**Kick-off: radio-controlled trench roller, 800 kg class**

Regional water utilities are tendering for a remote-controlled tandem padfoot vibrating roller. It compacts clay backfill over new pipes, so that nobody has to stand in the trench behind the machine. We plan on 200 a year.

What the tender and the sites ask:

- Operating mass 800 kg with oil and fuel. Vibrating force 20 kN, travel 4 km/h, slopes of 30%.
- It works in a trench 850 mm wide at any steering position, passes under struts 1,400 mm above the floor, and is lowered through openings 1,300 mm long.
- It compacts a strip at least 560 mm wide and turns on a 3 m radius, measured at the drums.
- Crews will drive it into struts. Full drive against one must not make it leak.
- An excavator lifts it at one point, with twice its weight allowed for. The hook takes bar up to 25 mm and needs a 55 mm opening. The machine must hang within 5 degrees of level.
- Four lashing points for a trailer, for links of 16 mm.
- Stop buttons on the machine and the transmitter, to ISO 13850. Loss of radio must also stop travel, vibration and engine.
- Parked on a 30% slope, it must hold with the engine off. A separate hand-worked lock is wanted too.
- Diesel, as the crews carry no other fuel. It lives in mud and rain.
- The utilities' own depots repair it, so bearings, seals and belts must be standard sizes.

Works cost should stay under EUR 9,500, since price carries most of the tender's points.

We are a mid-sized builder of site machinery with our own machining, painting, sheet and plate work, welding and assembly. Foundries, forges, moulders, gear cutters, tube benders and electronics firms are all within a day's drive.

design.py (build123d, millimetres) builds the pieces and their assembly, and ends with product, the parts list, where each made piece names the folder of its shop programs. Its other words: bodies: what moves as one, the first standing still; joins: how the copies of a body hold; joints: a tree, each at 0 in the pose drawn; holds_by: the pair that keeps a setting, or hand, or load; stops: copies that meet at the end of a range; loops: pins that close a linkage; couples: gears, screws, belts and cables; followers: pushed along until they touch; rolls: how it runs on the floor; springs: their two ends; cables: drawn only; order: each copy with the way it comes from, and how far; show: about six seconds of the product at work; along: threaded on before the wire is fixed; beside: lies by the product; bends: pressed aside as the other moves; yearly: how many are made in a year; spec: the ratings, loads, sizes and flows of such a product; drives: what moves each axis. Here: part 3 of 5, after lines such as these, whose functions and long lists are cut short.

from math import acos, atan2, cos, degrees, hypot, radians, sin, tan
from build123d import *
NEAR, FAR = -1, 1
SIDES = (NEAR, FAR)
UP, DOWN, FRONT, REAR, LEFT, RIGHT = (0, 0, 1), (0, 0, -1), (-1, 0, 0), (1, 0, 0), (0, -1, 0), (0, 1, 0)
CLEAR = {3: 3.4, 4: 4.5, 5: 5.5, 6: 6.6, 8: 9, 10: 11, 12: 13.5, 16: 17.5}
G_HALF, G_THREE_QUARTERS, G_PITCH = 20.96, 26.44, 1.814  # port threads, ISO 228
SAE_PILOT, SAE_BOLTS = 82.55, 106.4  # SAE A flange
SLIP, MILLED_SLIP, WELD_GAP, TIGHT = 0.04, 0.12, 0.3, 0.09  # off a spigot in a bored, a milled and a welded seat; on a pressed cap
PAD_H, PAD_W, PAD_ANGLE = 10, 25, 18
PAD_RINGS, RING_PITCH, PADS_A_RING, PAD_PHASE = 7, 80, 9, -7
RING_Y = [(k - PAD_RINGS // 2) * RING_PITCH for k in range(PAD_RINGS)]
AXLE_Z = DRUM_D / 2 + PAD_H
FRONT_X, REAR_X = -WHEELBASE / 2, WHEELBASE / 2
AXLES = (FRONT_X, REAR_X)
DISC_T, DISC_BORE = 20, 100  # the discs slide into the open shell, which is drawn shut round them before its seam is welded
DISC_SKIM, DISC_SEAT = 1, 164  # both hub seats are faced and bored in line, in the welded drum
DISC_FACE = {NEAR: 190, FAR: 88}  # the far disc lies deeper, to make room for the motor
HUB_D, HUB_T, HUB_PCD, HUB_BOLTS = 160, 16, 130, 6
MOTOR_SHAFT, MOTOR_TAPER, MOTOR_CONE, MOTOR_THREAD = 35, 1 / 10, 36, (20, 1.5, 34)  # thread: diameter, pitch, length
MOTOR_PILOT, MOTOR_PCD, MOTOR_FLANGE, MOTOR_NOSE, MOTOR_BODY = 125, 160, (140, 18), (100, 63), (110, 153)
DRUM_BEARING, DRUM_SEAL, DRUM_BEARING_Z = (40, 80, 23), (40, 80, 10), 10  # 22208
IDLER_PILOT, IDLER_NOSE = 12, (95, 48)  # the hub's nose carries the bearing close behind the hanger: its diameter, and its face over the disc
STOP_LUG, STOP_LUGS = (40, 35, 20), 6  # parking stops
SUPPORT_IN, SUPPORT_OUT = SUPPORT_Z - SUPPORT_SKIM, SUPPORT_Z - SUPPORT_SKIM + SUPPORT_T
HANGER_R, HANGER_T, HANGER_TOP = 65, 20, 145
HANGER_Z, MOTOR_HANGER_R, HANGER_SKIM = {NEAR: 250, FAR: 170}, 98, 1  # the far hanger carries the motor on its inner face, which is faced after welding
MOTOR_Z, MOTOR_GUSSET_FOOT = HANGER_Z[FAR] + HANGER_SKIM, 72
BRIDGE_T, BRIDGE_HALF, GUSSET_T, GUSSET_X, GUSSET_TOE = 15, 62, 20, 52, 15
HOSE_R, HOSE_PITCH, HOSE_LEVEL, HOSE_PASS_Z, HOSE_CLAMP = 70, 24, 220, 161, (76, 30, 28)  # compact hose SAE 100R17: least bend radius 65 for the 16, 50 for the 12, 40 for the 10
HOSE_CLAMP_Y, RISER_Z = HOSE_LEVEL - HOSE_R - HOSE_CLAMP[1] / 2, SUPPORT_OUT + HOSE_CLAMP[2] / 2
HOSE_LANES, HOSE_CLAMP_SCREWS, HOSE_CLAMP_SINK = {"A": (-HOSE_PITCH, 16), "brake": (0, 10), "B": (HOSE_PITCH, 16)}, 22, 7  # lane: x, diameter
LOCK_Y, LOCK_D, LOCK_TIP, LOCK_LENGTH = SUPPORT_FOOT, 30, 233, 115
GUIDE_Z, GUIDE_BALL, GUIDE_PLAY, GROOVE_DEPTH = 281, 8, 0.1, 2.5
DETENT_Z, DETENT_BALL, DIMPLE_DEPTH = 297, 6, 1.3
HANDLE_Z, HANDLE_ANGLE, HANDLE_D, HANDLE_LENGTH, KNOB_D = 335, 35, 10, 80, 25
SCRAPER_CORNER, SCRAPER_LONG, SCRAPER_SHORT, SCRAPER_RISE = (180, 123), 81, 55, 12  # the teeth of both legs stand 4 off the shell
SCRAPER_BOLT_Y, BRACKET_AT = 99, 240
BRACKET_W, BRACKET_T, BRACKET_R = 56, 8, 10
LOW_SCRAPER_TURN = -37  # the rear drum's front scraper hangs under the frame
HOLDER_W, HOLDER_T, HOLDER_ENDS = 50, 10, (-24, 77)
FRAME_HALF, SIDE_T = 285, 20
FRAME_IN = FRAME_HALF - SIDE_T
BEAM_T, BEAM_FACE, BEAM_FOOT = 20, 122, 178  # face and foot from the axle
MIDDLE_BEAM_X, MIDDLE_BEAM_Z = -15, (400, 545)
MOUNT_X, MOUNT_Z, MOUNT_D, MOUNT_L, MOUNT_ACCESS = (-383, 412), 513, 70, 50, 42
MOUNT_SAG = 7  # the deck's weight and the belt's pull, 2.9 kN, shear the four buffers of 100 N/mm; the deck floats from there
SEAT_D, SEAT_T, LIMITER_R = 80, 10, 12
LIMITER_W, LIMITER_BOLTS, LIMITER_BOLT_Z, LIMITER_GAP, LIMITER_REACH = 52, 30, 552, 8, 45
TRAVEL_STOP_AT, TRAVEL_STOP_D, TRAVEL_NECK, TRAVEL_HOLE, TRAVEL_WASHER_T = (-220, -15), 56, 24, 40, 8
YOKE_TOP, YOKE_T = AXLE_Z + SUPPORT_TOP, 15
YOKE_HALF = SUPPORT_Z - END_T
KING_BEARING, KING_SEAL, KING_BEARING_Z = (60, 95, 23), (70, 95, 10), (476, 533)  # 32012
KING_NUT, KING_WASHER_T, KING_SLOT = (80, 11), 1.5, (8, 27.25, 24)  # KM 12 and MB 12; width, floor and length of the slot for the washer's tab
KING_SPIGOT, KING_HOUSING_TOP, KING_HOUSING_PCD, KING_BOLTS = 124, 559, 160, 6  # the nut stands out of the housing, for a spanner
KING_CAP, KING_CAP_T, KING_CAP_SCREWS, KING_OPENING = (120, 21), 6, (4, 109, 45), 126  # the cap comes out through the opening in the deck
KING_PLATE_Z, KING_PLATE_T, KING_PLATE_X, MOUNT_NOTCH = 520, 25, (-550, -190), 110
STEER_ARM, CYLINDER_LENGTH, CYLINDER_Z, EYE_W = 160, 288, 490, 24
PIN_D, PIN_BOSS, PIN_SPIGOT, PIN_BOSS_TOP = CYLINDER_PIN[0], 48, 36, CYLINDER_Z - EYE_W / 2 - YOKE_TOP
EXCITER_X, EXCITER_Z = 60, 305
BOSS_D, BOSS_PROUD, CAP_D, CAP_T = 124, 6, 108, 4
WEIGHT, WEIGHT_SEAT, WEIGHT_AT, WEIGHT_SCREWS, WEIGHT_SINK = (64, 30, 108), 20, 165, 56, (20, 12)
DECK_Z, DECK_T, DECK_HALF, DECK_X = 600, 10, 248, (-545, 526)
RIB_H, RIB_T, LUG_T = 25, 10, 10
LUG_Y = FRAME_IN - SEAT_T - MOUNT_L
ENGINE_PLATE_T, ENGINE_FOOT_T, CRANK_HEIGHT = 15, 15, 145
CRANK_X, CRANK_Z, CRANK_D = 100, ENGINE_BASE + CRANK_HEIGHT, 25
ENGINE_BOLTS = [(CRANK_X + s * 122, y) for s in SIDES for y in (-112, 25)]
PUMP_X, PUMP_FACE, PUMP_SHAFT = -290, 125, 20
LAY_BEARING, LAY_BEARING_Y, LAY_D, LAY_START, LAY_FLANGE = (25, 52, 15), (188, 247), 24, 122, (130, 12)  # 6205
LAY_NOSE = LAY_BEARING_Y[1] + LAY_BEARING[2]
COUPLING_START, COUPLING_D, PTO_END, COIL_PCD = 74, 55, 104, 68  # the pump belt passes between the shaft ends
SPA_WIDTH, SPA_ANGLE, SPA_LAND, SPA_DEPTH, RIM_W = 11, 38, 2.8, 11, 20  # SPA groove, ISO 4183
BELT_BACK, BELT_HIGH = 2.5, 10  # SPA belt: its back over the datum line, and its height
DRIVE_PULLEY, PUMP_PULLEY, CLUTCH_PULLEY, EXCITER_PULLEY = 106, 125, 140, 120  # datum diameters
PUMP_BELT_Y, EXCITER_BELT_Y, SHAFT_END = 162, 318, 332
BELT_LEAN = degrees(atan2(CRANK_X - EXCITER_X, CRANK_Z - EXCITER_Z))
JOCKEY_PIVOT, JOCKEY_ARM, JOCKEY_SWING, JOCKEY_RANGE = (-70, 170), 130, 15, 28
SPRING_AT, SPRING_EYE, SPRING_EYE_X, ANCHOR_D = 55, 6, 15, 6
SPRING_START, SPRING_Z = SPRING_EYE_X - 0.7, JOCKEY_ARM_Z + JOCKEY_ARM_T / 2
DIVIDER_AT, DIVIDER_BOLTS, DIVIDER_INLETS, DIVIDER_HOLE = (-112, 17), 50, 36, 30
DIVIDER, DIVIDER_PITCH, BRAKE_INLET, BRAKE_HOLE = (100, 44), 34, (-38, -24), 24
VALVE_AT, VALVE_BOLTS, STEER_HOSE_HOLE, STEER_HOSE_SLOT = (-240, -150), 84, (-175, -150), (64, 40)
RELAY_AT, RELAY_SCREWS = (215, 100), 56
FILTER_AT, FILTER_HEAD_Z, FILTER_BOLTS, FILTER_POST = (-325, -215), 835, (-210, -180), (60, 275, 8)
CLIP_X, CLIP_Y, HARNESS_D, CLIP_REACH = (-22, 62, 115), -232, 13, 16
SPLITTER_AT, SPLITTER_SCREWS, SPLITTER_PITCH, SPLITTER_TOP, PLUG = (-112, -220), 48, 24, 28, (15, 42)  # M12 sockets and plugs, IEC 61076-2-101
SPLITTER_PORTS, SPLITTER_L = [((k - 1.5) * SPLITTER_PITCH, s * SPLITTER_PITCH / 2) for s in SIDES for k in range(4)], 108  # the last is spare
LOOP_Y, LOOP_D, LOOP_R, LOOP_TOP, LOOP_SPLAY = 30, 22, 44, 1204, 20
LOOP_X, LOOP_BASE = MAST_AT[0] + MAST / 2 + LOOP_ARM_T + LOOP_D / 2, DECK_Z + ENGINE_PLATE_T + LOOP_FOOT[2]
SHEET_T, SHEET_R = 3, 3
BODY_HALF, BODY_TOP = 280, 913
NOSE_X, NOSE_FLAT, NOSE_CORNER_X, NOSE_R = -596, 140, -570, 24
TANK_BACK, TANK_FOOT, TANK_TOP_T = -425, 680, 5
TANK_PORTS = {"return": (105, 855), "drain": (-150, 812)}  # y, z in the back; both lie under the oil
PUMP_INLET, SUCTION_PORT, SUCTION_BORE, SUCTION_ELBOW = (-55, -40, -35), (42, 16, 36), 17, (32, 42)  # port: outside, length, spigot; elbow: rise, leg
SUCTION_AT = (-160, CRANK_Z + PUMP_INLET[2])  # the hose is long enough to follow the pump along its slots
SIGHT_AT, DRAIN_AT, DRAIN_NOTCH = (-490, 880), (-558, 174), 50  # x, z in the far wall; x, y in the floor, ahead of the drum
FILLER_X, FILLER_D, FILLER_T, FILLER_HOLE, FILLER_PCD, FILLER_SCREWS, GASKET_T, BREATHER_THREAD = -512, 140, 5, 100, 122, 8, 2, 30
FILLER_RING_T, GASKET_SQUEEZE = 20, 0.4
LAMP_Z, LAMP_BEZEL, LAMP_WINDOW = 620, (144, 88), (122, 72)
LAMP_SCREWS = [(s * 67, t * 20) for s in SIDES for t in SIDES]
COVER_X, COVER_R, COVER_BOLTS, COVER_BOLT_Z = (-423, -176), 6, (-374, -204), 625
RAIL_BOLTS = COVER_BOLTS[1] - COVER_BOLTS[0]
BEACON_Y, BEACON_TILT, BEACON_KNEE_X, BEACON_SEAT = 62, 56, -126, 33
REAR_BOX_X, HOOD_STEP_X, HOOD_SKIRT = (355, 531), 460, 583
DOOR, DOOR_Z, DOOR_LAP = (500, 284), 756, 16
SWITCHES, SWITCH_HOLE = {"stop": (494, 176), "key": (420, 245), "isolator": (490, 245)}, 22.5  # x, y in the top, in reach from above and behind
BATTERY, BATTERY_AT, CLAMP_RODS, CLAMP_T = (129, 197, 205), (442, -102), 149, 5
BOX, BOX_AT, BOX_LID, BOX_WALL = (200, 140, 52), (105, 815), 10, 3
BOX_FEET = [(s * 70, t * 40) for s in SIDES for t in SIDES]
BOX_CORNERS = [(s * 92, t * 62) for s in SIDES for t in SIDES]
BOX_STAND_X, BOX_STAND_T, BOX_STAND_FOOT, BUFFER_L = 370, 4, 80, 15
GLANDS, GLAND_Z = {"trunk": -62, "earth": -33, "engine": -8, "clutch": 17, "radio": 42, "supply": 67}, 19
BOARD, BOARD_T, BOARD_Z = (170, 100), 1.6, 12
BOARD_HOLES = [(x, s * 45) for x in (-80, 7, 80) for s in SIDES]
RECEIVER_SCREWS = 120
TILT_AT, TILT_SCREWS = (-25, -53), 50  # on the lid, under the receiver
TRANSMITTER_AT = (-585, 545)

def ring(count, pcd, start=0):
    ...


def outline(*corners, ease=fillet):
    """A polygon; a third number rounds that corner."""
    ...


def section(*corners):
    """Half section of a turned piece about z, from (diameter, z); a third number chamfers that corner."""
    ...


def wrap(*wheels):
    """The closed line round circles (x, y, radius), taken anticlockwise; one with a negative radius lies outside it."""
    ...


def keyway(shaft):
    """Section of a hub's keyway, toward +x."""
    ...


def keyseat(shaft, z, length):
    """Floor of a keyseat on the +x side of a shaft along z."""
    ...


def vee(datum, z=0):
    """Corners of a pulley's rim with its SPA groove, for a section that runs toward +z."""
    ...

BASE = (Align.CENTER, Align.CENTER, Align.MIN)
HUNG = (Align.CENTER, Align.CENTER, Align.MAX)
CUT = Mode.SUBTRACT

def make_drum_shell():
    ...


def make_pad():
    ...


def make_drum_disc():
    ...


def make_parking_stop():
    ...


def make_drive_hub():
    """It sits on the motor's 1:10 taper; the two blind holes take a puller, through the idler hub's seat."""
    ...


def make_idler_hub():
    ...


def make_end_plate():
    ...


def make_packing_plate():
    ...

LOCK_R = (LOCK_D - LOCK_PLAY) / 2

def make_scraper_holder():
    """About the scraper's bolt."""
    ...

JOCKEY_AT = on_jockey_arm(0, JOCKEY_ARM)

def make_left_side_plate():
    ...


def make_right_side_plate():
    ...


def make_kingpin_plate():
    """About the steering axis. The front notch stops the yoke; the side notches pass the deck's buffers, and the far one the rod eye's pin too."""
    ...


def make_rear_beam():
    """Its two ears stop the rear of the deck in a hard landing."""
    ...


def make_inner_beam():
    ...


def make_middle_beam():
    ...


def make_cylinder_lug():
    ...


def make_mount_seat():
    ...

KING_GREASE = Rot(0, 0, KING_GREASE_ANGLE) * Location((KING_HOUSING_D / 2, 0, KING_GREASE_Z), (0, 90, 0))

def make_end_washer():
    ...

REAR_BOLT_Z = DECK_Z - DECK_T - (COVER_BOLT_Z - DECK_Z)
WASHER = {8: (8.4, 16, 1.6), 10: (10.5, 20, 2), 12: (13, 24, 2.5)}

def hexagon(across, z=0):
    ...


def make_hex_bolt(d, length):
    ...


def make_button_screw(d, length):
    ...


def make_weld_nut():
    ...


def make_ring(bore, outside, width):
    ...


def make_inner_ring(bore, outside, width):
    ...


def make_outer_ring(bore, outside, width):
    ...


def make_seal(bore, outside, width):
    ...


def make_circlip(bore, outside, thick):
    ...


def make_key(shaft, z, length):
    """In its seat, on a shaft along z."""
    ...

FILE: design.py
def make_kingpin_nut():
    with BuildPart() as p:  # KM 12
        outside, high = KING_NUT
        revolve(section((60, 0), (71, 0), (outside, 3), (outside, high), (60, high)), Axis.Z)
        with PolarLocations(outside / 2, 4):
            Box(6, 7.2, 30, mode=CUT)
    return p.part


def make_kingpin_washer():
    """Its inner tab lies in the kingpin's slot, and one outer tab is bent up into the nut."""
    with BuildPart() as p:  # MB 12
        t = KING_WASHER_T
        revolve(section((60.2, 0), (71, 0), (86, 3.5), (86, 3.5 + t), (71, t), (60.2, t)), Axis.Z)
        with PolarLocations(42, 17, start_angle=180 / 17):
            Box(9, 7, 20, mode=CUT)
        add(block((KING_SLOT[1] + 0.25, 32), (-3.5, 3.5), (0, t)))
        add(block((38.8, 45), (-5, 5), (0, 10)), mode=CUT)
        add(block((37.3, 38.8), (-3.5, 3.5), (2, 8)))
    return p.part


def make_nipple():
    with BuildPart() as p:
        Cylinder(8 / 2, 6, align=HUNG)
        extrude(hexagon(10), 4)
        Cylinder(6.5 / 2, 11, align=BASE)
    return p.part


def make_nipple_cap():
    with BuildPart() as p:
        revolve(section((6.5, 4), (13, 4), (13, 6), (10, 6), (10, 14, 2), (0, 14), (0, 11), (6.5, 11)), Axis.Z)
    return p.part


def make_buffer():
    """As the deck shears it: z = 0 is the deck's end, which lies lower."""
    with BuildPart() as p:
        for share, d, sag in ((0, 1, 1), (1 / 8, 1, 1), (1 / 2, 0.9, 0.5), (7 / 8, 1, 0), (1, 1, 0)):
            with BuildSketch(Plane((0, -sag * MOUNT_SAG, share * MOUNT_L))):
                Circle(d * MOUNT_D / 2)
        loft(ruled=True)
        add([barrel((0, -MOUNT_SAG, 0), UP, 12, 21), barrel((0, 0, MOUNT_L), DOWN, 12, 21)], mode=CUT)
    return p.part


def make_box_buffer():
    with BuildPart() as p:
        Cylinder(20 / 2, BUFFER_L, align=BASE)
        Cylinder(6 / 2, BUFFER_L + 6, align=BASE)
        Cylinder(6 / 2, 8, align=BASE, mode=CUT)
    return p.part

def make_belt(*wheels):
    """SPA section on the datum line round the wheels."""
    path, slope = wrap(*wheels), tan(radians(SPA_ANGLE / 2))
    half = lambda h: SPA_WIDTH / 2 + h * slope
    with BuildPart() as p:
        with BuildSketch(Plane(path @ 0, x_dir=(path % 0).cross(Vector(UP)), z_dir=path % 0)):
            add(outline(*[(h, s * half(h)) for h, s in ((BELT_BACK, 1), (BELT_BACK, -1), (BELT_BACK - BELT_HIGH, -1), (BELT_BACK - BELT_HIGH, 1))]))
        sweep(path=path)
    return p.part


def make_knob():
    with BuildPart() as p:  # DIN 319
        with Locations((0, 0, 10)):
            Sphere(KNOB_D / 2)
        split(bisect_by=Plane.XY)
        Cylinder(8 / 2, 15, align=BASE, mode=CUT)
    return p.part


def make_plunger():
    with BuildPart() as p:
        Cylinder(10 / 2, 19, align=BASE)
        Cylinder(DETENT_BALL / 2 + 0.05, 8, align=BASE, mode=CUT)
        extrude(hexagon(5, 15), 4, mode=CUT)
    return p.part


def make_ball():
    with BuildPart() as p:
        Sphere(DETENT_BALL / 2)
    return p.part


def make_rod(length):
    with BuildPart() as p:
        Cylinder(6 / 2, length, align=HUNG)
    return p.part


# ---------------------------------------------------------------- bought hydraulics

NIPPLE_L, ELBOW_L = 22, 30


def hose_nipple(point, way, d=18):
    with BuildPart() as p:
        extrude(Plane(point, z_dir=way) * hexagon(d + 4, -2), 10)
        with Locations(Plane(point, z_dir=way)):
            Cylinder(d / 2, NIPPLE_L, align=BASE)
    return p.part


def hose_elbow(point, way, turn, d=18):
    with BuildPart() as p:
        extrude(Plane(point, z_dir=way) * hexagon(d + 4, -2), 10)
        add(barrel(point, way, d + 2, ELBOW_L + d / 2 + 1))
        add(barrel(Vector(point) + Vector(way) * ELBOW_L, turn, d, ELBOW_L))
    return p.part


def block(x, y, z, radius=0, along=Axis.Z):
    """A box between limits, with its edges along one axis rounded."""
    with BuildPart() as p:
        with Locations((x[0], y[0], z[0])):
            Box(x[1] - x[0], y[1] - y[0], z[1] - z[0], align=Align.MIN)
        if radius:
            fillet(p.edges().filter_by(along), radius)
    return p.part


def barrel(point, way, d, length, edge=0):
    with BuildPart() as p:
        with Locations(Plane(point, z_dir=way)):
            Cylinder(d / 2, length, align=BASE)
        if edge:
            fillet(p.edges().filter_by(GeomType.CIRCLE), edge)
    return p.part


BANJOS = {16: (G_HALF, G_PITCH, 33, 24, 27), 10: (12, 1.5, 20, 14, 17)}  # by hose: thread and pitch, diameter and width of the eye, the bolt's flats
BANJO_WAY, BANJO_STEM, PORT_DEPTH = (0, cos(radians(15)), sin(radians(15))), 10, 14  # the stem is set outward, toward the clamp
MOTOR_PORTS = {"A": (-HOSE_PITCH, -10, MOTOR_BODY[1]), "brake": (0, 32, MOTOR_BODY[1] + 13), "B": (HOSE_PITCH, -10, MOTOR_BODY[1])}
MOTOR_SEAT = DISC_FACE[FAR] + HUB_T - MOTOR_Z
MOTOR_KEY, MOTOR_END = (MOTOR_SHAFT, MOTOR_SEAT - MOTOR_CONE / 2, 25), MOTOR_SEAT - MOTOR_CONE - MOTOR_THREAD[2]


def make_drum_motor():
    """z = 0 on the flange's seat. The bearings lie in the nose and the brake in the tail, whose end has the ports; the case drains through check valves."""
    with BuildPart() as p:
        (flange, thick), (nose, reach), (body, long), pilot = MOTOR_FLANGE, MOTOR_NOSE, MOTOR_BODY, MOTOR_PILOT - MILLED_SLIP
        add(block((-flange / 2, flange / 2), (-flange / 2, flange / 2), (-thick, 0), 14))
        seams = [corner for z in (45, 72, 128) for corner in ((body, z), (body - 3, z), (body - 3, z + 2), (body, z + 2))]
        revolve(section((0, -reach), (nose, -reach, 3), (nose, 0), (pilot, 0), (pilot, 10, 1), (body, 10), *seams, (body, long, 3), (0, long)), Axis.Z)
        add(barrel(MOTOR_PORTS["brake"], DOWN, 22, 14))
        add([barrel(port, DOWN, BANJOS[HOSE_LANES[name][1]][0], PORT_DEPTH + 2) for name, port in MOTOR_PORTS.items()], mode=CUT)
        Cylinder((MOTOR_SHAFT + 0.1) / 2, reach, align=HUNG, mode=CUT)
        with Locations(*ring(4, MOTOR_PCD, 45)):
            Hole(CLEAR[12] / 2)
    return p.part


def make_motor_shaft():
    with BuildPart() as p:
        d, tip = MOTOR_THREAD[0], MOTOR_SEAT - MOTOR_CONE
        revolve(section((0, MOTOR_END), (d, MOTOR_END, 1), (d, tip), (MOTOR_SHAFT - MOTOR_TAPER * MOTOR_CONE, tip), (MOTOR_SHAFT, MOTOR_SEAT), (MOTOR_SHAFT, 0), (0, 0)), Axis.Z)
        extrude(keyseat(*MOTOR_KEY), 10, mode=CUT)
    return p.part


def make_banjo(hose_d):
    """The end of a hose, with its two seals; z = 0 on the port."""
    with BuildPart() as p:
        d, _, eye, wide, _ = BANJOS[hose_d]
        Cylinder(eye / 2, wide, align=BASE)
        add(barrel((0, 0, wide / 2), BANJO_WAY, hose_d - 3, eye / 2 + BANJO_STEM))
        Hole(d / 2 + 0.1)
    return p.part


def make_banjo_bolt(hose_d):
    """z = 0 on the port."""
    with BuildPart() as p:
        d, _, eye, wide, flats = BANJOS[hose_d]
        extrude(hexagon(flats, wide), flats / 3)
        add(barrel((0, 0, wide), DOWN, d, wide + PORT_DEPTH))
        add([barrel((0, 0, -PORT_DEPTH), UP, d / 2, PORT_DEPTH + wide), barrel((0, -d, wide / 2), RIGHT, d / 3, 2 * d)], mode=CUT)
    return p.part


def make_hose_clamp():
    with BuildPart() as p:
        Box(*HOSE_CLAMP, align=BASE)
        add([barrel((x, -HOSE_CLAMP[1], HOSE_CLAMP[2] / 2), RIGHT, d, 2 * HOSE_CLAMP[1]) for x, d in HOSE_LANES.values()], mode=CUT)
        with Locations(*[(x, y, HOSE_CLAMP[2]) for x, y in ring(2, HOSE_CLAMP_SCREWS)]):
            CounterBoreHole(CLEAR[6] / 2, 11 / 2, HOSE_CLAMP_SINK)
    return p.part


CYLINDER_PORTS = [(-45, -23, 0), (-165, -23, 0)]


def make_cylinder_barrel():
    with BuildPart() as p:
        Cylinder(22, EYE_W)
        add([barrel((-14, 0, 0), FRONT, 22, 14), barrel((-27, 0, 0), FRONT, 50, 173, 3)])
        add([hose_nipple(port, LEFT, 14) for port in CYLINDER_PORTS])
        add(barrel((-60, 0, 0), FRONT, 20.1, 141), mode=CUT)
        Hole(PIN_D / 2)
    return p.part


def make_cylinder_rod():
    with BuildPart() as p:
        Cylinder(20, EYE_W)
        add(barrel((14, 0, 0), REAR, 20, 166))
        Hole(PIN_D / 2)
    return p.part


PUMP_PORTS = {"A": ((42, -115, 45), REAR), "B": ((42, -80, 45), REAR), "steering": ((26, -200, 12), LEFT), "brake": ((42, -120, -30), REAR, 12)}
PUMP_DRAIN = ((-42, -40, 45), FRONT, LEFT)
PUMP_PLUGS, BRAKE_PLUG = [(34, -112, 92), (34, -28, 92)], (100, -60, -35)
PUMP_KEY = (PUMP_SHAFT, PUMP_BELT_Y + 10 - PUMP_FACE, 25)


def make_pump():
    """Piston pump with its control on top, the brake valve on its side and the gear pump behind; the origin lies on the flange."""
    with BuildPart() as p:
        extrude(Plane.XZ * Face(wrap((SAE_BOLTS / 2, 0, 13), (0, 0, 48), (-SAE_BOLTS / 2, 0, 13), (0, 0, 48))), 12, dir=LEFT)
        add(barrel((0, 0, 0), RIGHT, SAE_PILOT - SLIP, 6))
        add(block((-42, 42), (-130, -12), (-60, 70), 12, Axis.Y))
        add(block((-38, 38), (-200, -130), (-40, 40), 10, Axis.Y))
        add(block((-20, 20), (-90, -50), (70, 110), 4))
        add(barrel((0, -128, 92), RIGHT, 36, 116, 3))
        add([block((0, x), (y - 12, y + 12), (z - 12, z + 12), 3, Axis.X) for x, y, z in PUMP_PLUGS])
        add([barrel((40, *BRAKE_PLUG[1:]), REAR, 32, 48, 2), barrel(BRAKE_PLUG, FRONT, 14, 14), barrel(PUMP_INLET, REAR, SUCTION_PORT[0], 20)])
        add([hose_nipple(*port) for port in PUMP_PORTS.values()] + [hose_elbow(*PUMP_DRAIN)])
        add(barrel(PUMP_INLET, REAR, G_THREE_QUARTERS, SUCTION_PORT[1] + 2), mode=CUT)
        add(barrel((0, -30, 0), RIGHT, 25.1, 40), mode=CUT)
        add([barrel((x, -12, 0), RIGHT, CLEAR[10], 12) for x, _ in ring(2, SAE_BOLTS)], mode=CUT)
    return p.part


def make_pump_shaft():
    with BuildPart() as p:
        seat = PUMP_BELT_Y - RIM_W / 2 - PUMP_FACE
        revolve(section((0, -30), (25, -30), (25, seat), (PUMP_SHAFT - 0.02, seat), (PUMP_SHAFT - 0.02, 62, 1), (0, 62)), Axis.Z)
        extrude(keyseat(*PUMP_KEY), 10, mode=CUT)
    return p.part


VALVE_INLET = ((-22, -38, 55), UP)
VALVE_ELBOWS = {"T": ((35, -38, 30), REAR, UP), "A": ((35, 14, 30), REAR, DOWN), "B": ((35, -14, 30), REAR, DOWN)}
VALVE_PLUGS = [(-60, 0, 118), (60, 0, 118)]


def make_steering_valve():
    with BuildPart() as p:
        add(block((-35, 35), (-50, 50), (0, 55), 3))
        add(block((-35, 35), (-23, 23), (55, 100), 3))
        add(barrel((-85, 0, 80), REAR, 40, 170, 3))
        add([block((x - 14, x + 14), (-14, 14), (90, z), 3) for x, _, z in VALVE_PLUGS])
        add([hose_nipple(*VALVE_INLET, 14), *[hose_elbow(*port, 14) for port in VALVE_ELBOWS.values()]])
        with Locations(*[(0, s * VALVE_BOLTS / 2) for s in SIDES]):
            Hole(CLEAR[8] / 2)
    return p.part


FILTER_PORTS = {"in": ((42, 0, 20), REAR), "out": ((-20, 50, 20), RIGHT)}


def make_filter_head():
    with BuildPart() as p:
        add(block((-42, 42), (-40, 50), (0, 40), 6))
        add([hose_nipple(*port) for port in FILTER_PORTS.values()])
        add([barrel((-42, y - FILTER_AT[1], 20), REAR, 8, 16) for y in FILTER_BOLTS], mode=CUT)
    return p.part


def make_filter_can():
    with BuildPart() as p:
        Cylinder(76 / 2, 135, align=HUNG)
        fillet(p.edges().sort_by(Axis.Z)[0], 10)
    return p.part


def make_tank_adapter():
    """An elbow that is set to its direction and locked; its nipple points to +x."""
    with BuildPart() as p:
        Cylinder(G_HALF / 2, 14, align=HUNG)
        extrude(hexagon(27), 8)
        add([barrel((0, 0, 0), UP, 20, ELBOW_L + 10), barrel((0, 0, ELBOW_L), REAR, 18, ELBOW_L)])
        add([barrel((0, 0, -14), UP, 13, ELBOW_L + 21), barrel((0, 0, ELBOW_L), REAR, 12, ELBOW_L)], mode=CUT)
    return p.part


def make_suction_elbow():
    """Set to its direction and locked; its tail points to +x."""
    with BuildPart() as p:
        (rise, leg), deep = SUCTION_ELBOW, SUCTION_PORT[1]
        with BuildLine() as way:
            FilletPolyline((0, 0, -deep), (0, 0, rise), (leg, 0, rise), radius=22)
        Cylinder(G_THREE_QUARTERS / 2, deep, align=HUNG)
        extrude(hexagon(32), 8)
        for d, mode in ((SUCTION_BORE + 5, Mode.ADD), (SUCTION_BORE, CUT)):
            with BuildSketch(Plane.XY.offset(-deep)):
                Circle(d / 2)
            sweep(path=way.wire(), mode=mode)
    return p.part


def make_tank_plug():
    with BuildPart() as p:
        Cylinder(G_HALF / 2, 14, align=HUNG)
        extrude(hexagon(27), 8)
    return p.part


def make_sight_glass():
    with BuildPart() as p:
        add(make_tank_plug())
        with Locations((0, 0, 8)):
            Hole(16 / 2, 2)
    return p.part


DIVIDER_PORTS = {
    "pump": {"A": ((0, -DIVIDER_INLETS / 2, 0), UP, 18), "brake": ((*BRAKE_INLET, 0), UP, 12), "B": ((0, DIVIDER_INLETS / 2, 0), UP, 18)},
    "front": {name: ((x / HOSE_PITCH * DIVIDER_PITCH, -DIVIDER[0] / 2, -DIVIDER[1] / 2), LEFT, d + 2) for name, (x, d) in HOSE_LANES.items()},
    "rear": {name: ((DIVIDER[0] / 2, x / HOSE_PITCH * DIVIDER_PITCH, -DIVIDER[1] / 2), REAR, d + 2) for name, (x, d) in HOSE_LANES.items()},
}


def make_flow_divider():
    """It hangs under the deck. Each drum gets half of the flow, driving or braking, so that one which slips can't rob the other. A gallery tees the brake line."""
    with BuildPart() as p:
        half, high = DIVIDER[0] / 2, DIVIDER[1]
        add(block((-half, half), (-half, half), (-high, 0), 3))
        add([hose_nipple(*port) for ports in DIVIDER_PORTS.values() for port in ports.values()])
        add([barrel((x, 0, 0), DOWN, 8, 14) for x, _ in ring(2, DIVIDER_BOLTS)], mode=CUT)
    return p.part


def make_thin_nut(thread, across, high):
    with BuildPart() as p:
        extrude(hexagon(across), high)
        Hole(thread / 2)
    return p.part


def make_breather():
    with BuildPart() as p:
        revolve(Plane.XZ * outline((0, -9), (15, -9), (15, 0), (31, 0), (31, 5, 2), (20, 8), (20, 18), (35, 18), (35, 32, 6), (14, 42, 10), (0, 42)), Axis.Z)
        add([barrel((x, y, 16), UP, 26, 30) for x, y in ring(6, 86)], mode=CUT)
        add(barrel((0, 0, 40), UP, 9, 4, 1.5))
    return p.part


# ---------------------------------------------------------------- bought engine, about the crank; coupling and clutch

ENGINE_FOOT = -CRANK_HEIGHT
COWL_Y, COWL_PANEL, RECOIL_Y = (-140, -215), 6, -290
CLEANER_AT, SILENCER_AT = (72, -140), (236, 235)
ENGINE_KEY = (CRANK_D, 89, 25)
STARTER_POST, SOLENOID_POST, ENGINE_PLUG, EARTH_POST = (150, 32, 95), (162, 27, 84), (112, 30, -10), (112, -30, -60)


def make_engine_block():
    with BuildPart() as p:
        add(block((-100, 100), (COWL_Y[0], 55), (ENGINE_FOOT, 95), 14, Axis.Y))
        add(block((-136, 136), (-128, 42), (ENGINE_FOOT, ENGINE_FOOT + ENGINE_FOOT_T), 8))
        add(barrel((0, 55, 0), RIGHT, 80, 12))
        add(block((-52, 52), (-100, 10), (95, 185), 20))
        add([block((-72, 72), (-115, 32), (z, z + 4), 20) for z in range(105, 185, 12)])
        add([barrel((95, y, z), REAR, 16, x - 95) for x, y, z in (ENGINE_PLUG, EARTH_POST)])
        add(barrel((0, 0, 0), RIGHT, 35.1, 70), mode=CUT)
        with Locations(*[(x - CRANK_X, y, ENGINE_FOOT) for x, y in ENGINE_BOLTS]):
            Hole(CLEAR[10] / 2, ENGINE_FOOT_T)
    return p.part


def make_crankshaft():
    with BuildPart() as p:
        revolve(section((0, 0), (35, 0), (35, COUPLING_START), (CRANK_D, COUPLING_START), (CRANK_D, PTO_END, 1), (0, PTO_END)), Axis.Z)
        extrude(keyseat(*ENGINE_KEY), 10, mode=CUT)
    return p.part


def make_cylinder_head():
    """With the intake elbow that carries the air cleaner."""
    x, y = CLEANER_AT
    with BuildPart() as p:
        add(block((-72, 82), (-112, 25), (185, 246), 8))
        with BuildLine() as way:
            FilletPolyline((25, -100, 220), (x, y, 220), (x, y, 296), radius=32)
        with BuildSketch(Plane(way.wire() @ 0, z_dir=way.wire() % 0)):
            Circle(23)
        sweep(path=way.wire())
        add(block((x - 33, x + 33), (y - 24, y + 24), (296, 306), 14))
        add(block((-8, 62), (-122, -110), (198, 276), 10, Axis.Y))
        add(barrel((30, -120, 252), LEFT, 13, 24))
        add(barrel((-3, -110, 240), UP, 10, 88, 1))  # injector and its pipe
        add(barrel((-3, -110, 326), (-1, 0, 1), 4, 18))
    return p.part


def make_rocker_cover():
    with BuildPart() as p:
        add(block((-46, 55), (-104, 15), (246, 292), 14))
        fillet(p.edges().group_by(Axis.Z)[-1], 8)
        add([barrel((0, y, 290), UP, 13, 10) for y in (-85, -10)])
    return p.part


def make_fan_cowl():
    """A pressed panel carries the recoil starter and runs up to the top corners."""
    with BuildPart() as p:
        back, deep = Plane.XZ.offset(-COWL_Y[0]), COWL_Y[0] - COWL_Y[1]
        extrude(back * Face(wrap((0, 0, 149), (52, 160, 20), (-66, 160, 20))), deep - COWL_PANEL, dir=LEFT)
        fillet(p.edges().group_by(Axis.Y)[0], 12)
        extrude(back * Face(wrap((0, 0, 124), (50, 155, 12), (-50, 155, 12))), deep, dir=LEFT)
        fillet(p.edges().group_by(Axis.Y)[0], COWL_PANEL - 1)
        add(block((-86, 76), (COWL_Y[0], -116), (96, 184), 6, Axis.Y))
        add(block((-48, 52), (COWL_Y[1] - 1.5, COWL_Y[1]), (126, 158), 4, Axis.Y))
        add([barrel((x, COWL_Y[0], z), LEFT, 24, 8) for x, z in ((-102, -118), (102, -118))])
        add([barrel((x, COWL_Y[0], z), LEFT, 13, 15) for x, z in ((-102, -118), (102, -118))])
    return p.part


def make_recoil_starter():
    """z = 0 on the cowl, outward."""
    deep = COWL_Y[1] - RECOIL_Y
    with BuildPart() as p:
        with BuildSketch():
            Circle(97)
            add(Face(wrap((0, 0, 80), (-94, 0, 24))))
        extrude(amount=deep)
        fillet(p.edges().group_by(Axis.Z)[-1], 7)
        Cylinder(118, 4, align=BASE)
        with Locations((0, 0, deep)):
            Cylinder(57, 3, align=HUNG, mode=CUT)
        with Locations(*[(0, 0, 18 + 18 * row) for row in range(3)]):  # cooling slots
            with PolarLocations(97, 23, start_angle=-118, angular_range=264):
                Box(8, 8, 14, mode=CUT)
        add([barrel((x, y, 4), UP, 14, 7, 2) for s in SIDES for x, y in ring(2, 214, s * 52)])
        add(barrel((-96, 8, 42), (-0.5, 1, 0), 22, 46, 4))  # pull handle
        add(barrel((-160, 26, 42), (1, 0.5, 0), 24, 96, 8))
    return p.part


def make_fuel_tank():
    with BuildPart() as p:
        extrude(Plane.XZ.offset(226) * outline((-275, 196, 14), (-246, 157, 14), (-130, 157, 20), (-130, 320, 22), (-252, 326, 22), (-275, 302, 22)), 248, dir=RIGHT)
        ends = p.edges().group_by(Axis.Y)
        fillet(ends[0] + ends[-1], 12)
        add(block((-161, -156), (-231, 27), (154, 327), 16, Axis.X))
        add(block((-135, -86), (-138, -116), (164, 172)))
        add(block((-135, -72), (-40, -10), (200, 208)))
        add(barrel((-205, -85, 320), UP, 56, 29, 3))
        add([barrel((-205 + x, -85 + y, 329), UP, 14, 20, 2) for x, y in ring(8, 52)])
        add(barrel((-200, -168, 320), UP, 34, 22, 3))
        add([barrel((-200 + x, -168 + y, 327), UP, 7, 13, 1) for x, y in ring(8, 32)])
    return p.part


def make_fuel_gauge():
    with BuildPart() as p:
        Cylinder(9, 18, align=BASE)
        fillet(p.edges().sort_by(Axis.Z)[-1], 7)
    return p.part


def make_air_cleaner():
    with BuildPart() as p:
        with BuildSketch(Plane.XZ):
            add(outline((0, 306), (24, 306), (24, 328), (36, 328), (36, 337), (69, 337, 10), (72, 388), (83, 388, 2), (84, 424), (82, 426), (80, 452, 12), (0, 452)))
            with BuildLine():
                RadiusArc((58, 452), (0, 490), -64)
                Polyline((0, 490), (0, 452), (58, 452))
            make_face()
        revolve(axis=Axis.Z)
        add(barrel((0, 0, 485), UP, 7, 17))
        add(block((-33, 33), (-24, 24), (306, 314), 14))
        for x, y in ring(2, 57, 20):
            extrude(Pos(x, y) * hexagon(8, 314), 6)
        with Locations(Rotation(0, 0, -42)):
            add([block((s * 85 - 5, s * 85 + 5), (-9, 9), (388, 444), 4, Axis.Y) for s in SIDES])
    return p.part


def make_silencer():
    """With a rolled rim and a pressed ring in its end, a heat shield over its back, and a level tail pipe that blows clear over the rear housing."""
    x, z = SILENCER_AT
    pipe = (x + 138, -95, z - 30)
    with BuildPart() as p:
        add(barrel((x, -95, pipe[2]), REAR, 36, pipe[0] - x))
        add(barrel(pipe, FRONT, 33, 70), mode=CUT)
        split(bisect_by=Plane((pipe[0], 0, pipe[2] - 18), z_dir=(-1, 0, -0.85)))
        add(barrel((x, -140, z), RIGHT, 126, 230, 3))
        add(barrel((x, -140, z), RIGHT, 114, 4), mode=CUT)
        add(barrel((x, -138.5, z), RIGHT, 76, 6, 1.5))
        add(barrel((82, -30, z - 15), REAR, 36, x - 100))
        with BuildSketch(Plane((x, -137, z), x_dir=REAR, z_dir=LEFT)):
            Circle(70)
            Circle(68, mode=CUT)
            Polygon((0, 0), (90, 4), (90, 90), (-30, 90), align=None, mode=Mode.INTERSECT)
        extrude(amount=-224)
        for y in (-70, 40):
            add(barrel((x, y, z + 60), UP, 16, 12))
            extrude(Pos(x, y) * hexagon(10, z + 72), 5)
    return p.part


def make_starter_motor():
    x, y, z = STARTER_POST
    with BuildPart() as p:
        add(barrel((x - 8, -135, z - 52), RIGHT, 76, 130, 6))
        add(barrel((x, -95, z), RIGHT, 44, 112, 4))
        add([barrel((x, 0, z), RIGHT, 10, y), barrel(SOLENOID_POST, LEFT, 5, 20)])
        add(block((100, 120), (-135, -115), (z - 75, z - 30)))
    return p.part


def make_coupling():
    with BuildPart() as p:
        first, last, spider = COUPLING_START, PUMP_BELT_Y - RIM_W / 2, COUPLING_D - 2
        revolve(section((CRANK_D, first), (COUPLING_D, first, 1), (COUPLING_D, PTO_END), (spider, PTO_END), (spider, LAY_START), (COUPLING_D, LAY_START), (COUPLING_D, last, 1),
                        (LAY_D, last), (LAY_D, LAY_START), (CRANK_D, LAY_START)), Axis.Z)
        extrude(Plane.XY.offset(first) * keyway(CRANK_D), last - first, mode=CUT)
    return p.part


CLUTCH_FACE, AIR_GAP = LAY_NOSE + 30, 0.3


def make_clutch_coil():
    with BuildPart() as p:
        revolve(section((48, LAY_NOSE), (120, LAY_NOSE), (120, LAY_NOSE + 21), (84, LAY_NOSE + 21), (84, LAY_NOSE + 3), (48, LAY_NOSE + 3)), Axis.Z)
        with Locations(*[(x, y, LAY_NOSE) for x, y in ring(4, COIL_PCD, 45)]):
            Hole(CLEAR[5] / 2)
    return p.part


def make_clutch_rotor():
    with BuildPart() as p:
        revolve(section((LAY_D, LAY_NOSE), (33, LAY_NOSE), (33, LAY_NOSE + 4), (44, LAY_NOSE + 4), (44, LAY_NOSE + 22), (121, LAY_NOSE + 22), (121, LAY_NOSE + 8), (132, LAY_NOSE + 8),
                        (132, CLUTCH_FACE), (44, CLUTCH_FACE), (44, SHAFT_END), (LAY_D, SHAFT_END)), Axis.Z)
        extrude(Plane.XY.offset(LAY_NOSE) * keyway(LAY_D), SHAFT_END - LAY_NOSE, mode=CUT)
    return p.part


def make_clutch_pulley():
    with BuildPart() as p:
        face = CLUTCH_FACE + AIR_GAP
        revolve(section((44.1, face), (132, face), (132, face + 7), (90, face + 7), (90, EXCITER_BELT_Y - RIM_W / 2), *vee(CLUTCH_PULLEY, EXCITER_BELT_Y), (44.1, EXCITER_BELT_Y + RIM_W / 2)), Axis.Z)
    return p.part


# ---------------------------------------------------------------- bought electrics

LAMP_FACE, LAMP_DEPTH = (112, 64), 38


def make_lamp_body():
    with BuildPart() as p:
        with BuildSketch():
            RectangleRounded(*LAMP_BEZEL, 8)
        extrude(amount=5)
        with BuildSketch():
            RectangleRounded(LAMP_WINDOW[0] - 2, LAMP_WINDOW[1] - 2, 6)
        extrude(amount=-LAMP_DEPTH)
        with BuildSketch(Plane.XY.offset(-12)):
            RectangleRounded(*LAMP_FACE, 5)
        extrude(amount=20, mode=CUT)
        with Locations(*LAMP_SCREWS):
            Hole(CLEAR[4] / 2)
    return p.part


def make_lamp_reflector():
    with BuildPart() as p:
        with BuildSketch(Plane.XY.offset(-12)):
            RectangleRounded(*LAMP_FACE, 5)
        extrude(amount=15)
        with Locations((0, 0, 3)):
            with GridLocations(36, 31, 3, 2):
                Cone(6, 14.5, 11, align=HUNG, mode=CUT)
        with Locations((0, 0, -8)):
            with GridLocations(36, 31, 3, 2):
                Sphere(3.5)
    return p.part


def make_lamp_lens():
    with BuildPart() as p:
        with BuildSketch(Plane.XY.offset(3)):
            RectangleRounded(*LAMP_FACE, 5)
        extrude(amount=2)
    return p.part


def make_beacon():
    with BuildPart() as p:
        revolve(Plane.XZ * outline((0, 16), (4, 16), (4, 0), (29, 0), (29, 10), (28, 10), (26, 72, 3), (0, 72)), Axis.Z)
    return p.part


def make_aerial():
    with BuildPart() as p:
        revolve(Plane.XZ * outline((0, -14), (8, -14), (8, 0), (46, 0), (44, 10, 5), (0, 10)), Axis.Z)
    return p.part


def make_panel_switch(head, high):
    """For a 22.5 hole; the head is outside, and a nut holds it from behind."""
    with BuildPart() as p:
        revolve(section((0, -40), (22, -40), (22, 0), (30, 0), (30, 5), (20, 5), (20, high - 12), (head, high - 12), (head, high, 3), (0, high)), Axis.Z)
    return p.part


BATTERY_POSTS = {"plus": (40, 75), "minus": (40, -75)}


def make_battery():
    with BuildPart() as p:
        Box(*BATTERY, align=BASE)
        fillet(p.edges().filter_by(Axis.Z), 6)
        add([barrel((x, y, BATTERY[2]), UP, 17, 20) for x, y in BATTERY_POSTS.values()])
    return p.part


def gland_thread(name):
    return 20 if name == "trunk" else 16


def make_control_box():
    wide, high, deep = BOX
    with BuildPart() as p:
        add(block((-wide / 2, wide / 2), (-high / 2, high / 2), (0, deep), 6))
        add(block((BOX_WALL - wide / 2, wide / 2 - BOX_WALL), (BOX_WALL - high / 2, high / 2 - BOX_WALL), (BOX_WALL, deep), 4), mode=CUT)
        add([barrel((x, y, 0), UP, 14, deep) for x, y in BOX_CORNERS])
        add([barrel((x, y, 0), UP, 8, BOARD_Z) for x, y in BOARD_HOLES])
        add([barrel((x, y, 0), UP, 12, 8) for x, y in BOX_FEET])
        add(block((-80, 80), (-high / 2, 8 - high / 2), (0, GLAND_Z + 14)))
        add([barrel((x, y, deep), DOWN, 4, 14) for x, y in BOX_CORNERS], mode=CUT)
        add([barrel((x, y, BOARD_Z), DOWN, 3, 7) for x, y in BOARD_HOLES], mode=CUT)
        add([barrel((x, y, 0), UP, 6, 7) for x, y in BOX_FEET], mode=CUT)
        add([barrel((x, -high / 2, GLAND_Z), RIGHT, gland_thread(name), 8) for name, x in GLANDS.items()], mode=CUT)
    return p.part


LID_TAPS = ring(2, RECEIVER_SCREWS) + [(TILT_AT[0] + x, TILT_AT[1]) for x, _ in ring(2, TILT_SCREWS)]


def make_control_lid():
    with BuildPart() as p:
        add(block((-BOX[0] / 2, BOX[0] / 2), (-BOX[1] / 2, BOX[1] / 2), (0, BOX_LID), 6))
        add([barrel((x, y, BOX_LID), DOWN, 5, 8) for x, y in LID_TAPS], mode=CUT)
        with Locations(*BOX_CORNERS):
            Hole(CLEAR[4] / 2)
    return p.part


RECEIVER_PLUGS = {"board": (30, -52, 18), "aerial": (-30, 46, 18)}


def make_receiver():
    with BuildPart() as p:
        add(block((-68, 68), (-18, 18), (0, 4), 6))
        add(block((-52, 52), (-36, 36), (0, 34), 6))
        add([barrel((x, y, z), (0, -y, 0), 14, 20) for x, y, z in RECEIVER_PLUGS.values()])
        with Locations(*ring(2, RECEIVER_SCREWS)):
            Hole(CLEAR[5] / 2)
    return p.part


def make_tilt_switch():
    with BuildPart() as p:
        add(block((-33, 33), (-10, 10), (0, 4), 6))
        add(block((-18, 18), (-12, 12), (0, 22), 4))
        with Locations(*ring(2, TILT_SCREWS)):
            Hole(CLEAR[5] / 2)
    return p.part


def make_gland(thread, bore):
    with BuildPart() as p:
        revolve(section((0, -8), (thread, -8), (thread, 0), (thread - 0.8, 0), (thread - 0.8, 5.5), (thread + 5, 5.5), (thread + 5, 20), (thread - 0.8, 25), (0, 25)), Axis.Z)
        extrude(hexagon(thread + 3), 3.5)
        Hole(bore / 2)
    return p.part


def make_grommet(slot, wall):
    with BuildPart() as p:
        for z, grow, thick in ((-2, 10, 2), (0, 0, wall), (wall, 10, 2)):
            with BuildSketch(Plane.XY.offset(z)):
                SlotOverall(slot[0] + grow, slot[1] + grow)
                SlotOverall(slot[0] - 5, slot[1] - 5, mode=CUT)
            extrude(amount=thick)
    return p.part


def make_cable_clip(d):
    """About its screw; the loop lies toward -y."""
    with BuildPart() as p:
        loop = (-11, -CLIP_REACH, d / 2 + 3.5)
        add(block((-11, 11), (-CLIP_REACH, 7), (0, 1.5)))
        add(barrel(loop, REAR, d + 6, 22))
        add(barrel(loop, REAR, d + 0.6, 22), mode=CUT)
        Hole(CLEAR[6] / 2)
    return p.part


def make_splitter():
    with BuildPart() as p:
        add(block((-SPLITTER_L / 2, SPLITTER_L / 2), (-25, 25), (0, SPLITTER_TOP), 5))
        add([barrel((x, y, SPLITTER_TOP), DOWN, 12, 10) for x, y in SPLITTER_PORTS], mode=CUT)
        with Locations(*ring(2, SPLITTER_SCREWS)):
            Hole(CLEAR[6] / 2)
    return p.part


def make_socket_cap():
    with BuildPart() as p:
        revolve(section((0, -8), (12, -8), (12, 0), (PLUG[0], 0), (PLUG[0], 6, 1), (0, 6)), Axis.Z)
    return p.part


RELAY_POSTS = {"battery": (11, 9, 56), "solenoid": (11, -9, 56), "coil": (-10, 0, 56)}


def make_starter_relay():
    with BuildPart() as p:
        add(block((-RELAY_SCREWS / 2 - 8, RELAY_SCREWS / 2 + 8), (-10, 10), (0, 1.5), 4))
        add(block((-20, 20), (-18, 18), (0, 46), 4))
        add([barrel(post, DOWN, 10, 12) for post in RELAY_POSTS.values()])
        with Locations(*ring(2, RELAY_SCREWS)):
            Hole(CLEAR[6] / 2)
    return p.part


def make_splitter_plug():
    with BuildPart() as p:
        d, long = PLUG
        revolve(section((0, -8), (12, -8), (12, 0), (d, 0), (d, 12), (d - 2, 12), (d - 2, long - 12), (8, long), (0, long)), Axis.Z)
    return p.part


# ---------------------------------------------------------------- bought transmitter; the operator stands at -y

DESK_Z, DESK = 88, (200, 104, 34)
TOGGLES, PADDLES, INDICATORS = [(-46, -26), (46, -26), (0, 14)], [(-58, 10, 0), (66, 8, 90)], [(-25, 38), (25, 38), (46, -43)]


def make_transmitter_case():
    with BuildPart() as p:
        for z, size in ((0, (172, 88, 26)), (48, (206, 112, 36)), (DESK_Z + 4, (216, 119, 40))):
            with BuildSketch(Plane.XY.offset(z)):
                RectangleRounded(*size)
        loft(ruled=True)
        add([block((-78, 78), y, (DESK_Z, top), 3) for y, top in (((-60, -50), 112), ((51, 60), 120))])
        for s in SIDES:
            with BuildLine() as handle:
                Spline((s * 62, 54, 104), (s * 90, 60, 130), (s * 122, 40, 136), (s * 133, -5, 130), (s * 114, -42, 118), (s * 64, -54, 102))
            with BuildSketch(Plane(handle.wire() @ 0, z_dir=handle.wire() % 0)):
                Circle(9)
            sweep(path=handle.wire())
            with Locations(*[handle.wire() @ share - Vector(s * 5.5, 0) for share in (0.4, 0.47, 0.54, 0.61)]):  # finger grips
                Sphere(5.5)
            add(barrel((s * 100, 0, 76), (s, 0, 0), 13, 11, 1.5))  # side button
        with BuildSketch(Plane.XY.offset(DESK_Z - 2)):
            RectangleRounded(*DESK)
        extrude(amount=6, mode=CUT)
    return p.part


def make_transmitter_desk():
    """With its two paddles and the stub aerial."""
    with BuildPart() as p:
        with BuildSketch():
            RectangleRounded(*DESK)
        extrude(amount=-2)
        for x, y, turn in PADDLES:
            with Locations(Location((x, y, 0), (0, 0, turn))):
                add([block((-22, 22), (-14, 14), (0, 3), 3), barrel((0, -11, 3), RIGHT, 34, 22) & block((-20, 20), (-14, 14), (0, 30)), block((-4, 4), (-11, 11), (10, 42), 3, Axis.Y)])
        add(barrel((0, 40, 0), UP, 8, 36))
    return p.part


def make_toggle():
    with BuildPart() as p:
        extrude(hexagon(15), 3)
        revolve(section((0, 0), (11, 0), (11, 9), (4, 9), (6, 24, 1.5), (0, 24)), Axis.Z)
    return p.part


def make_mushroom():
    with BuildPart() as p:
        revolve(section((0, 0), (20, 0), (20, 12), (29, 12), (29, 24, 2), (0, 24)), Axis.Z)
    return p.part


def make_indicator():
    with BuildPart() as p:
        revolve(section((0, 0), (9, 0), (9, 2), (5, 2), (5, 6, 1.5), (0, 6)), Axis.Z)
    return p.part


def make_strap_eye():
    with BuildPart() as p:
        add(block((-20, 20), (-7, 0), (-10, 10), 2, Axis.Y))
        add(block((-15, 15), (-8, -2), (-2, 6)), mode=CUT)
    return p.part


# ---------------------------------------------------------------- places

def at(x, y, z, up=UP, across=None):
    return Location(Plane((x, y, z), x_dir=across or (RIGHT if abs(up[0]) == 1 else REAR), z_dir=up))


def outward(x, z, side):
    """On a cross axis in the machine's middle: y up, z out to that side."""
    return at(x, 0, z, (0, side, 0), (-side, 0, 0))


def spread(place, points, z, piece):
    return [place * Pos(x, y, z) * piece for x, y in points]


def lifted(places, z, piece):
    return [place * Pos(0, 0, z) * piece for place in places]


WORLD, FLIP = Location(), Rot(180, 0, 0)
DRUMS = [outward(x, AXLE_Z, FAR) for x in AXLES]
IDLER_SIDES, MOTOR_SIDES = ([outward(x, AXLE_Z, side) for x in AXLES] for side in SIDES)
SUPPORTS = IDLER_SIDES + MOTOR_SIDES
IDLER_HUBS, DRIVE_HUBS = ([place * Pos(0, 0, DISC_FACE[side]) for place in places] for side, places in zip(SIDES, (IDLER_SIDES, MOTOR_SIDES)))
MOTORS = [place * Pos(0, 0, MOTOR_Z) for place in MOTOR_SIDES]
BANJOS_AT = {d: [motor * Pos(MOTOR_PORTS[name]) for motor in MOTORS for name, lane in HOSE_LANES.items() if lane[1] == d] for d in BANJOS}
PADS = [(PAD_PHASE + 360 / PADS_A_RING * (k + row % 2 / 2), y) for row, y in enumerate(RING_Y) for k in range(PADS_A_RING)]
SCRAPERS = [DRUMS[0], IDLER_SIDES[0], IDLER_SIDES[1], DRUMS[1] * Rot(0, 0, LOW_SCRAPER_TURN)]
BRACKETS = [place * Pos(0, 0, s * BRACKET_AT) for place in SCRAPERS for s in SIDES]
SCRAPER_BOLTS = [place * Location((SCRAPER_CORNER[0], SCRAPER_BOLT_Y, 0), (0, 90, 0)) for place in BRACKETS]
SCRAPER_FACES = [place * Pos(0, 0, BRACKET_T if k < 6 else HOLDER_T) for k, place in enumerate(SCRAPER_BOLTS)]
LOCK = IDLER_SIDES[1] * Pos(0, LOCK_Y, 0)
GUIDE, PLUNGER = (LOCK * Location((0, 0, z), (90, 0, 0)) for z in (GUIDE_Z, DETENT_Z))
BALL_R = LOCK_R - DIMPLE_DEPTH + DETENT_BALL / 2
HANDLE = LOCK * Location((0, 0, HANDLE_Z), (0, 0, HANDLE_ANGLE - 90)) * Rot(0, 90, 0) * Pos(0, 0, LOCK_R)
KING = Pos(FRONT_X, 0, 0)
PINS = [Pos(FRONT_X, STEER_ARM, YOKE_TOP), Pos(FRONT_X + CYLINDER_LENGTH, STEER_ARM, 2 * CYLINDER_Z - YOKE_TOP) * FLIP]
ROD_EYE, BASE_EYE = ((FRONT_X + x, STEER_ARM, CYLINDER_Z) for x in (0, CYLINDER_LENGTH))
EXCITER_ENDS = [outward(EXCITER_X, EXCITER_Z, side) for side in SIDES]
EXCITER = at(EXCITER_X, 0, EXCITER_Z, RIGHT, DOWN)
WEIGHTS = [EXCITER * Location((WEIGHT_SEAT, 0, s * WEIGHT_AT), (0, 90, 0)) for s in SIDES]

BELT_LINE = EXCITER_ENDS[1] * Rot(0, 0, BELT_LEAN)
JOCKEY, PIVOT = BELT_LINE * Pos(*JOCKEY_AT), BELT_LINE * Location((*JOCKEY_PIVOT, FRAME_HALF), (0, 0, -JOCKEY_SWING))
SPRING = PIVOT * Location((SPRING_START, SPRING_AT, SPRING_Z), (0, 90, 0))
HOSE_CLAMPS = [place * Pos(0, HOSE_CLAMP_Y, SUPPORT_OUT) for place in MOTOR_SIDES]
HOSE_BEAMS = [at(x, 0, 0, REAR) for x in (FRONT_X + BEAM_FACE - BEAM_T, REAR_X - BEAM_FACE)]
TRAVEL_STOP = Pos(*TRAVEL_STOP_AT, DECK_Z + LIMITER_GAP)
MOUNTS = [outward(x, MOUNT_Z, side) for x in MOUNT_X for side in SIDES]
LUGS = [mount * Pos(0, -MOUNT_SAG, LUG_Y - LUG_T) for mount in MOUNTS]
LIMITERS = [at(MOUNT_X[1], side * FRAME_IN, MOUNT_Z, (0, -side, 0), (side, 0, 0)) for side in SIDES]
LIMITER_BOLTS_AT = [place * Pos(s * LIMITER_BOLTS / 2, LIMITER_BOLT_Z - MOUNT_Z, FRAME_HALF) for place in MOUNTS[2:] for s in SIDES]
ENGINE, CRANK, LAY = Pos(CRANK_X, 0, CRANK_Z), at(CRANK_X, 0, CRANK_Z, RIGHT, UP), outward(CRANK_X, CRANK_Z, FAR)
SHAFT_ENDS = [place * Pos(0, 0, SHAFT_END) for place in (EXCITER, CRANK)]
PUMP, PUMP_AXIS = Pos(PUMP_X, PUMP_FACE, CRANK_Z), at(PUMP_X, PUMP_FACE, CRANK_Z, RIGHT, UP)
PULLEYS = [CRANK * Pos(0, 0, PUMP_BELT_Y), PUMP_AXIS * Pos(0, 0, PUMP_BELT_Y - PUMP_FACE)]
VALVE, FILTER, FILLER = Pos(*VALVE_AT, DECK_Z), Pos(*FILTER_AT, FILTER_HEAD_Z), Pos(FILLER_X, 0, BODY_TOP)
LID = FILLER * Pos(0, 0, GASKET_T - GASKET_SQUEEZE)
PORTS = {**{name: at(TANK_BACK, y, z, REAR, LEFT if y > 0 else RIGHT) for name, (y, z) in TANK_PORTS.items()},
         "level": at(SIGHT_AT[0], BODY_HALF, SIGHT_AT[1], RIGHT), "plug": at(*DRAIN_AT, TANK_FOOT, DOWN)}
SUCTION_ENDS = [at(TANK_BACK + SUCTION_PORT[1], *SUCTION_AT, REAR, RIGHT), PUMP * at(*PUMP_INLET, FRONT, LEFT)]
DIVIDER_TOP, SPLITTER, RELAY = Pos(*DIVIDER_AT, DECK_Z - DECK_T), Pos(*SPLITTER_AT, DECK_Z), Pos(*RELAY_AT, DECK_Z)
LIFT = Vector(LOOP_X, LOOP_Y, LOOP_TOP - LOOP_D)
LAMP = at(NOSE_X, 0, LAMP_Z, FRONT, LEFT)
BEACON = Location((BEACON_KNEE_X, BEACON_Y, BODY_TOP), (0, -BEACON_TILT, 0)) * Pos(BEACON_SEAT, 0, 0)
COVER_BOLTS_AT = [at(x, s * BODY_HALF, COVER_BOLT_Z, (0, s, 0)) for s in SIDES for x in COVER_BOLTS] + [at(REAR_BOX_X[1], s * RAIL_BOLTS / 2, REAR_BOLT_Z, REAR) for s in SIDES]
RAILS = [at(sum(COVER_BOLTS) / 2, s * (BODY_HALF - SHEET_T), DECK_Z, (-s, 0, 0), (0, -s, 0)) for s in SIDES] + [at(REAR_BOX_X[1] - SHEET_T, 0, DECK_Z - DECK_T, LEFT, FRONT)]
BULKHEAD, DOOR_AT = at(REAR_BOX_X[0], 0, 0, REAR), at(REAR_BOX_X[1], 0, DOOR_Z, REAR)
CONTROLS = at(BOX_STAND_X + BOX_STAND_T + BUFFER_L, *BOX_AT, REAR)
RECEIVER = CONTROLS * Pos(0, 0, BOX[2] + BOX_LID)
TILT = RECEIVER * Pos(*TILT_AT)
GLANDS_AT = {name: CONTROLS * Location((x, -BOX[1] / 2, GLAND_Z), (90, 0, 0)) for name, x in GLANDS.items()}
SWITCHES_AT = {name: Pos(x, y, BODY_TOP) for name, (x, y) in SWITCHES.items()}
BATTERY_TOP = DECK_Z + BATTERY[2]
TRANSMITTER = Location((*TRANSMITTER_AT, 0), (0, 0, -42))
DESK_AT = TRANSMITTER * Pos(0, 0, DESK_Z)
NIPPLES = [place * Pos(0, 0, HANGER_Z[NEAR] + HANGER_T) for place in IDLER_SIDES] + [KING * KING_GREASE]
VENTS = [EXCITER_ENDS[0] * Pos(0, 0, FRAME_HALF + BOSS_PROUD + CAP_T), KING * Pos(0, 0, KING_HOUSING_TOP + KING_CAP[1])]
KING_LOCK = KING * Pos(0, 0, KING_BEARING_Z[1] + KING_BEARING[2])
ROD_L = 230

if __name__ == "__main__":
    pad, disc, end_plate, beam_z = make_pad(), make_drum_disc(), make_end_plate(), YOKE_TOP - YOKE_T
    washer8, washer10, washer12 = (make_ring(*WASHER[d]) for d in (8, 10, 12))
    hub_bolt, m10x30, m12x25, m8x16 = make_hex_bolt(12, 30), make_hex_bolt(10, 30), make_hex_bolt(12, 25), make_hex_bolt(8, 16)
    m10x25, m10x20, panel_screw, end_washer = make_hex_bolt(10, 25), make_hex_bolt(10, 20), make_button_screw(5, 10), make_end_washer()
    m8x12, weld_nut = make_hex_bolt(8, 12), make_weld_nut()
    gusset_at = lambda side, s: Location((s * GUSSET_X + GUSSET_T / 2, 0, HANGER_Z[side] + HANGER_T), (0, -90, 0))
    bridge_at = lambda side: Location((0, HANGER_TOP, HANGER_Z[side] + HANGER_T), (90, 0, 0))
    assembly = Compound(children=[
        at(0, -FRAME_IN, 0, LEFT) * make_left_side_plate(),  # Left side plate-1
        at(0, FRAME_HALF, 0, LEFT) * make_right_side_plate(),  # Right side plate-1
        KING * Pos(0, 0, KING_PLATE_Z) * make_kingpin_plate(),  # Kingpin plate-1
        at(MIDDLE_BEAM_X, 0, 0, REAR) * make_middle_beam(),  # Middle beam-1
        HOSE_BEAMS[1] * make_inner_beam(),  # Inner beam-1
        at(REAR_X + BEAM_FACE - BEAM_T, 0, 0, REAR) * make_rear_beam(),  # Rear beam-1
        PINS[1] * Pos(0, 0, -YOKE_T) * make_cylinder_lug(),  # Cylinder lug-1
        *lifted(SUPPORTS[1::2], FRAME_HALF, make_packing_plate()),  # Packing plate
        *lifted(SUPPORTS, YOKE_HALF, end_plate),  # End plate
        *lifted(MOUNTS[:2], FRAME_IN - SEAT_T, make_mount_seat()),  # Mount seat
        *lifted(SCRAPER_BOLTS[6:], 0, make_scraper_holder()),  # Scraper holder

        *lifted(DRUMS, 0, make_drum_shell()),  # Drum shell
        *lifted(IDLER_HUBS + DRIVE_HUBS, DISC_SKIM - DISC_T, disc),  # Drum disc
        *[drum * Location((0, 0, y - PAD_W / 2), (0, 0, angle)) * pad for drum in DRUMS for angle, y in PADS],  # Pad
        *[IDLER_HUBS[1] * Rot(0, 0, 360 / STOP_LUGS * k) * Location((LOCK_Y + 2, STOP_LUG[2] / 2, DISC_SKIM), (90, 0, 0)) * make_parking_stop() for k in range(STOP_LUGS)],  # Parking stop
        *lifted(IDLER_HUBS, 0, make_idler_hub()),  # Idler hub
        *lifted(DRIVE_HUBS, 0, make_drive_hub()),  # Drive hub
        *[copy for hub in IDLER_HUBS + DRIVE_HUBS for copy in spread(hub, ring(HUB_BOLTS, HUB_PCD, 30), HUB_T, hub_bolt)],  # Hub bolt
        *lifted(IDLER_HUBS, DRUM_BEARING_Z, make_outer_ring(*DRUM_BEARING)),  # Drum bearing outer
        *lifted(IDLER_HUBS, DRUM_BEARING_Z, make_inner_ring(*DRUM_BEARING)),  # Drum bearing inner
        *lifted(IDLER_HUBS, DRUM_BEARING_Z + DRUM_BEARING[2], make_circlip(71, 83.5, 2.5)),  # Drum circlip
        *lifted(IDLER_HUBS, IDLER_NOSE[1] - DRUM_SEAL[2], make_seal(*DRUM_SEAL)),  # Drum seal
        *lifted(MOTORS, 0, make_drum_motor()),  # Drum motor
        *lifted(MOTORS, 0, make_motor_shaft()),  # Motor shaft
        *lifted(MOTORS, 0, make_key(*MOTOR_KEY)),  # Motor key
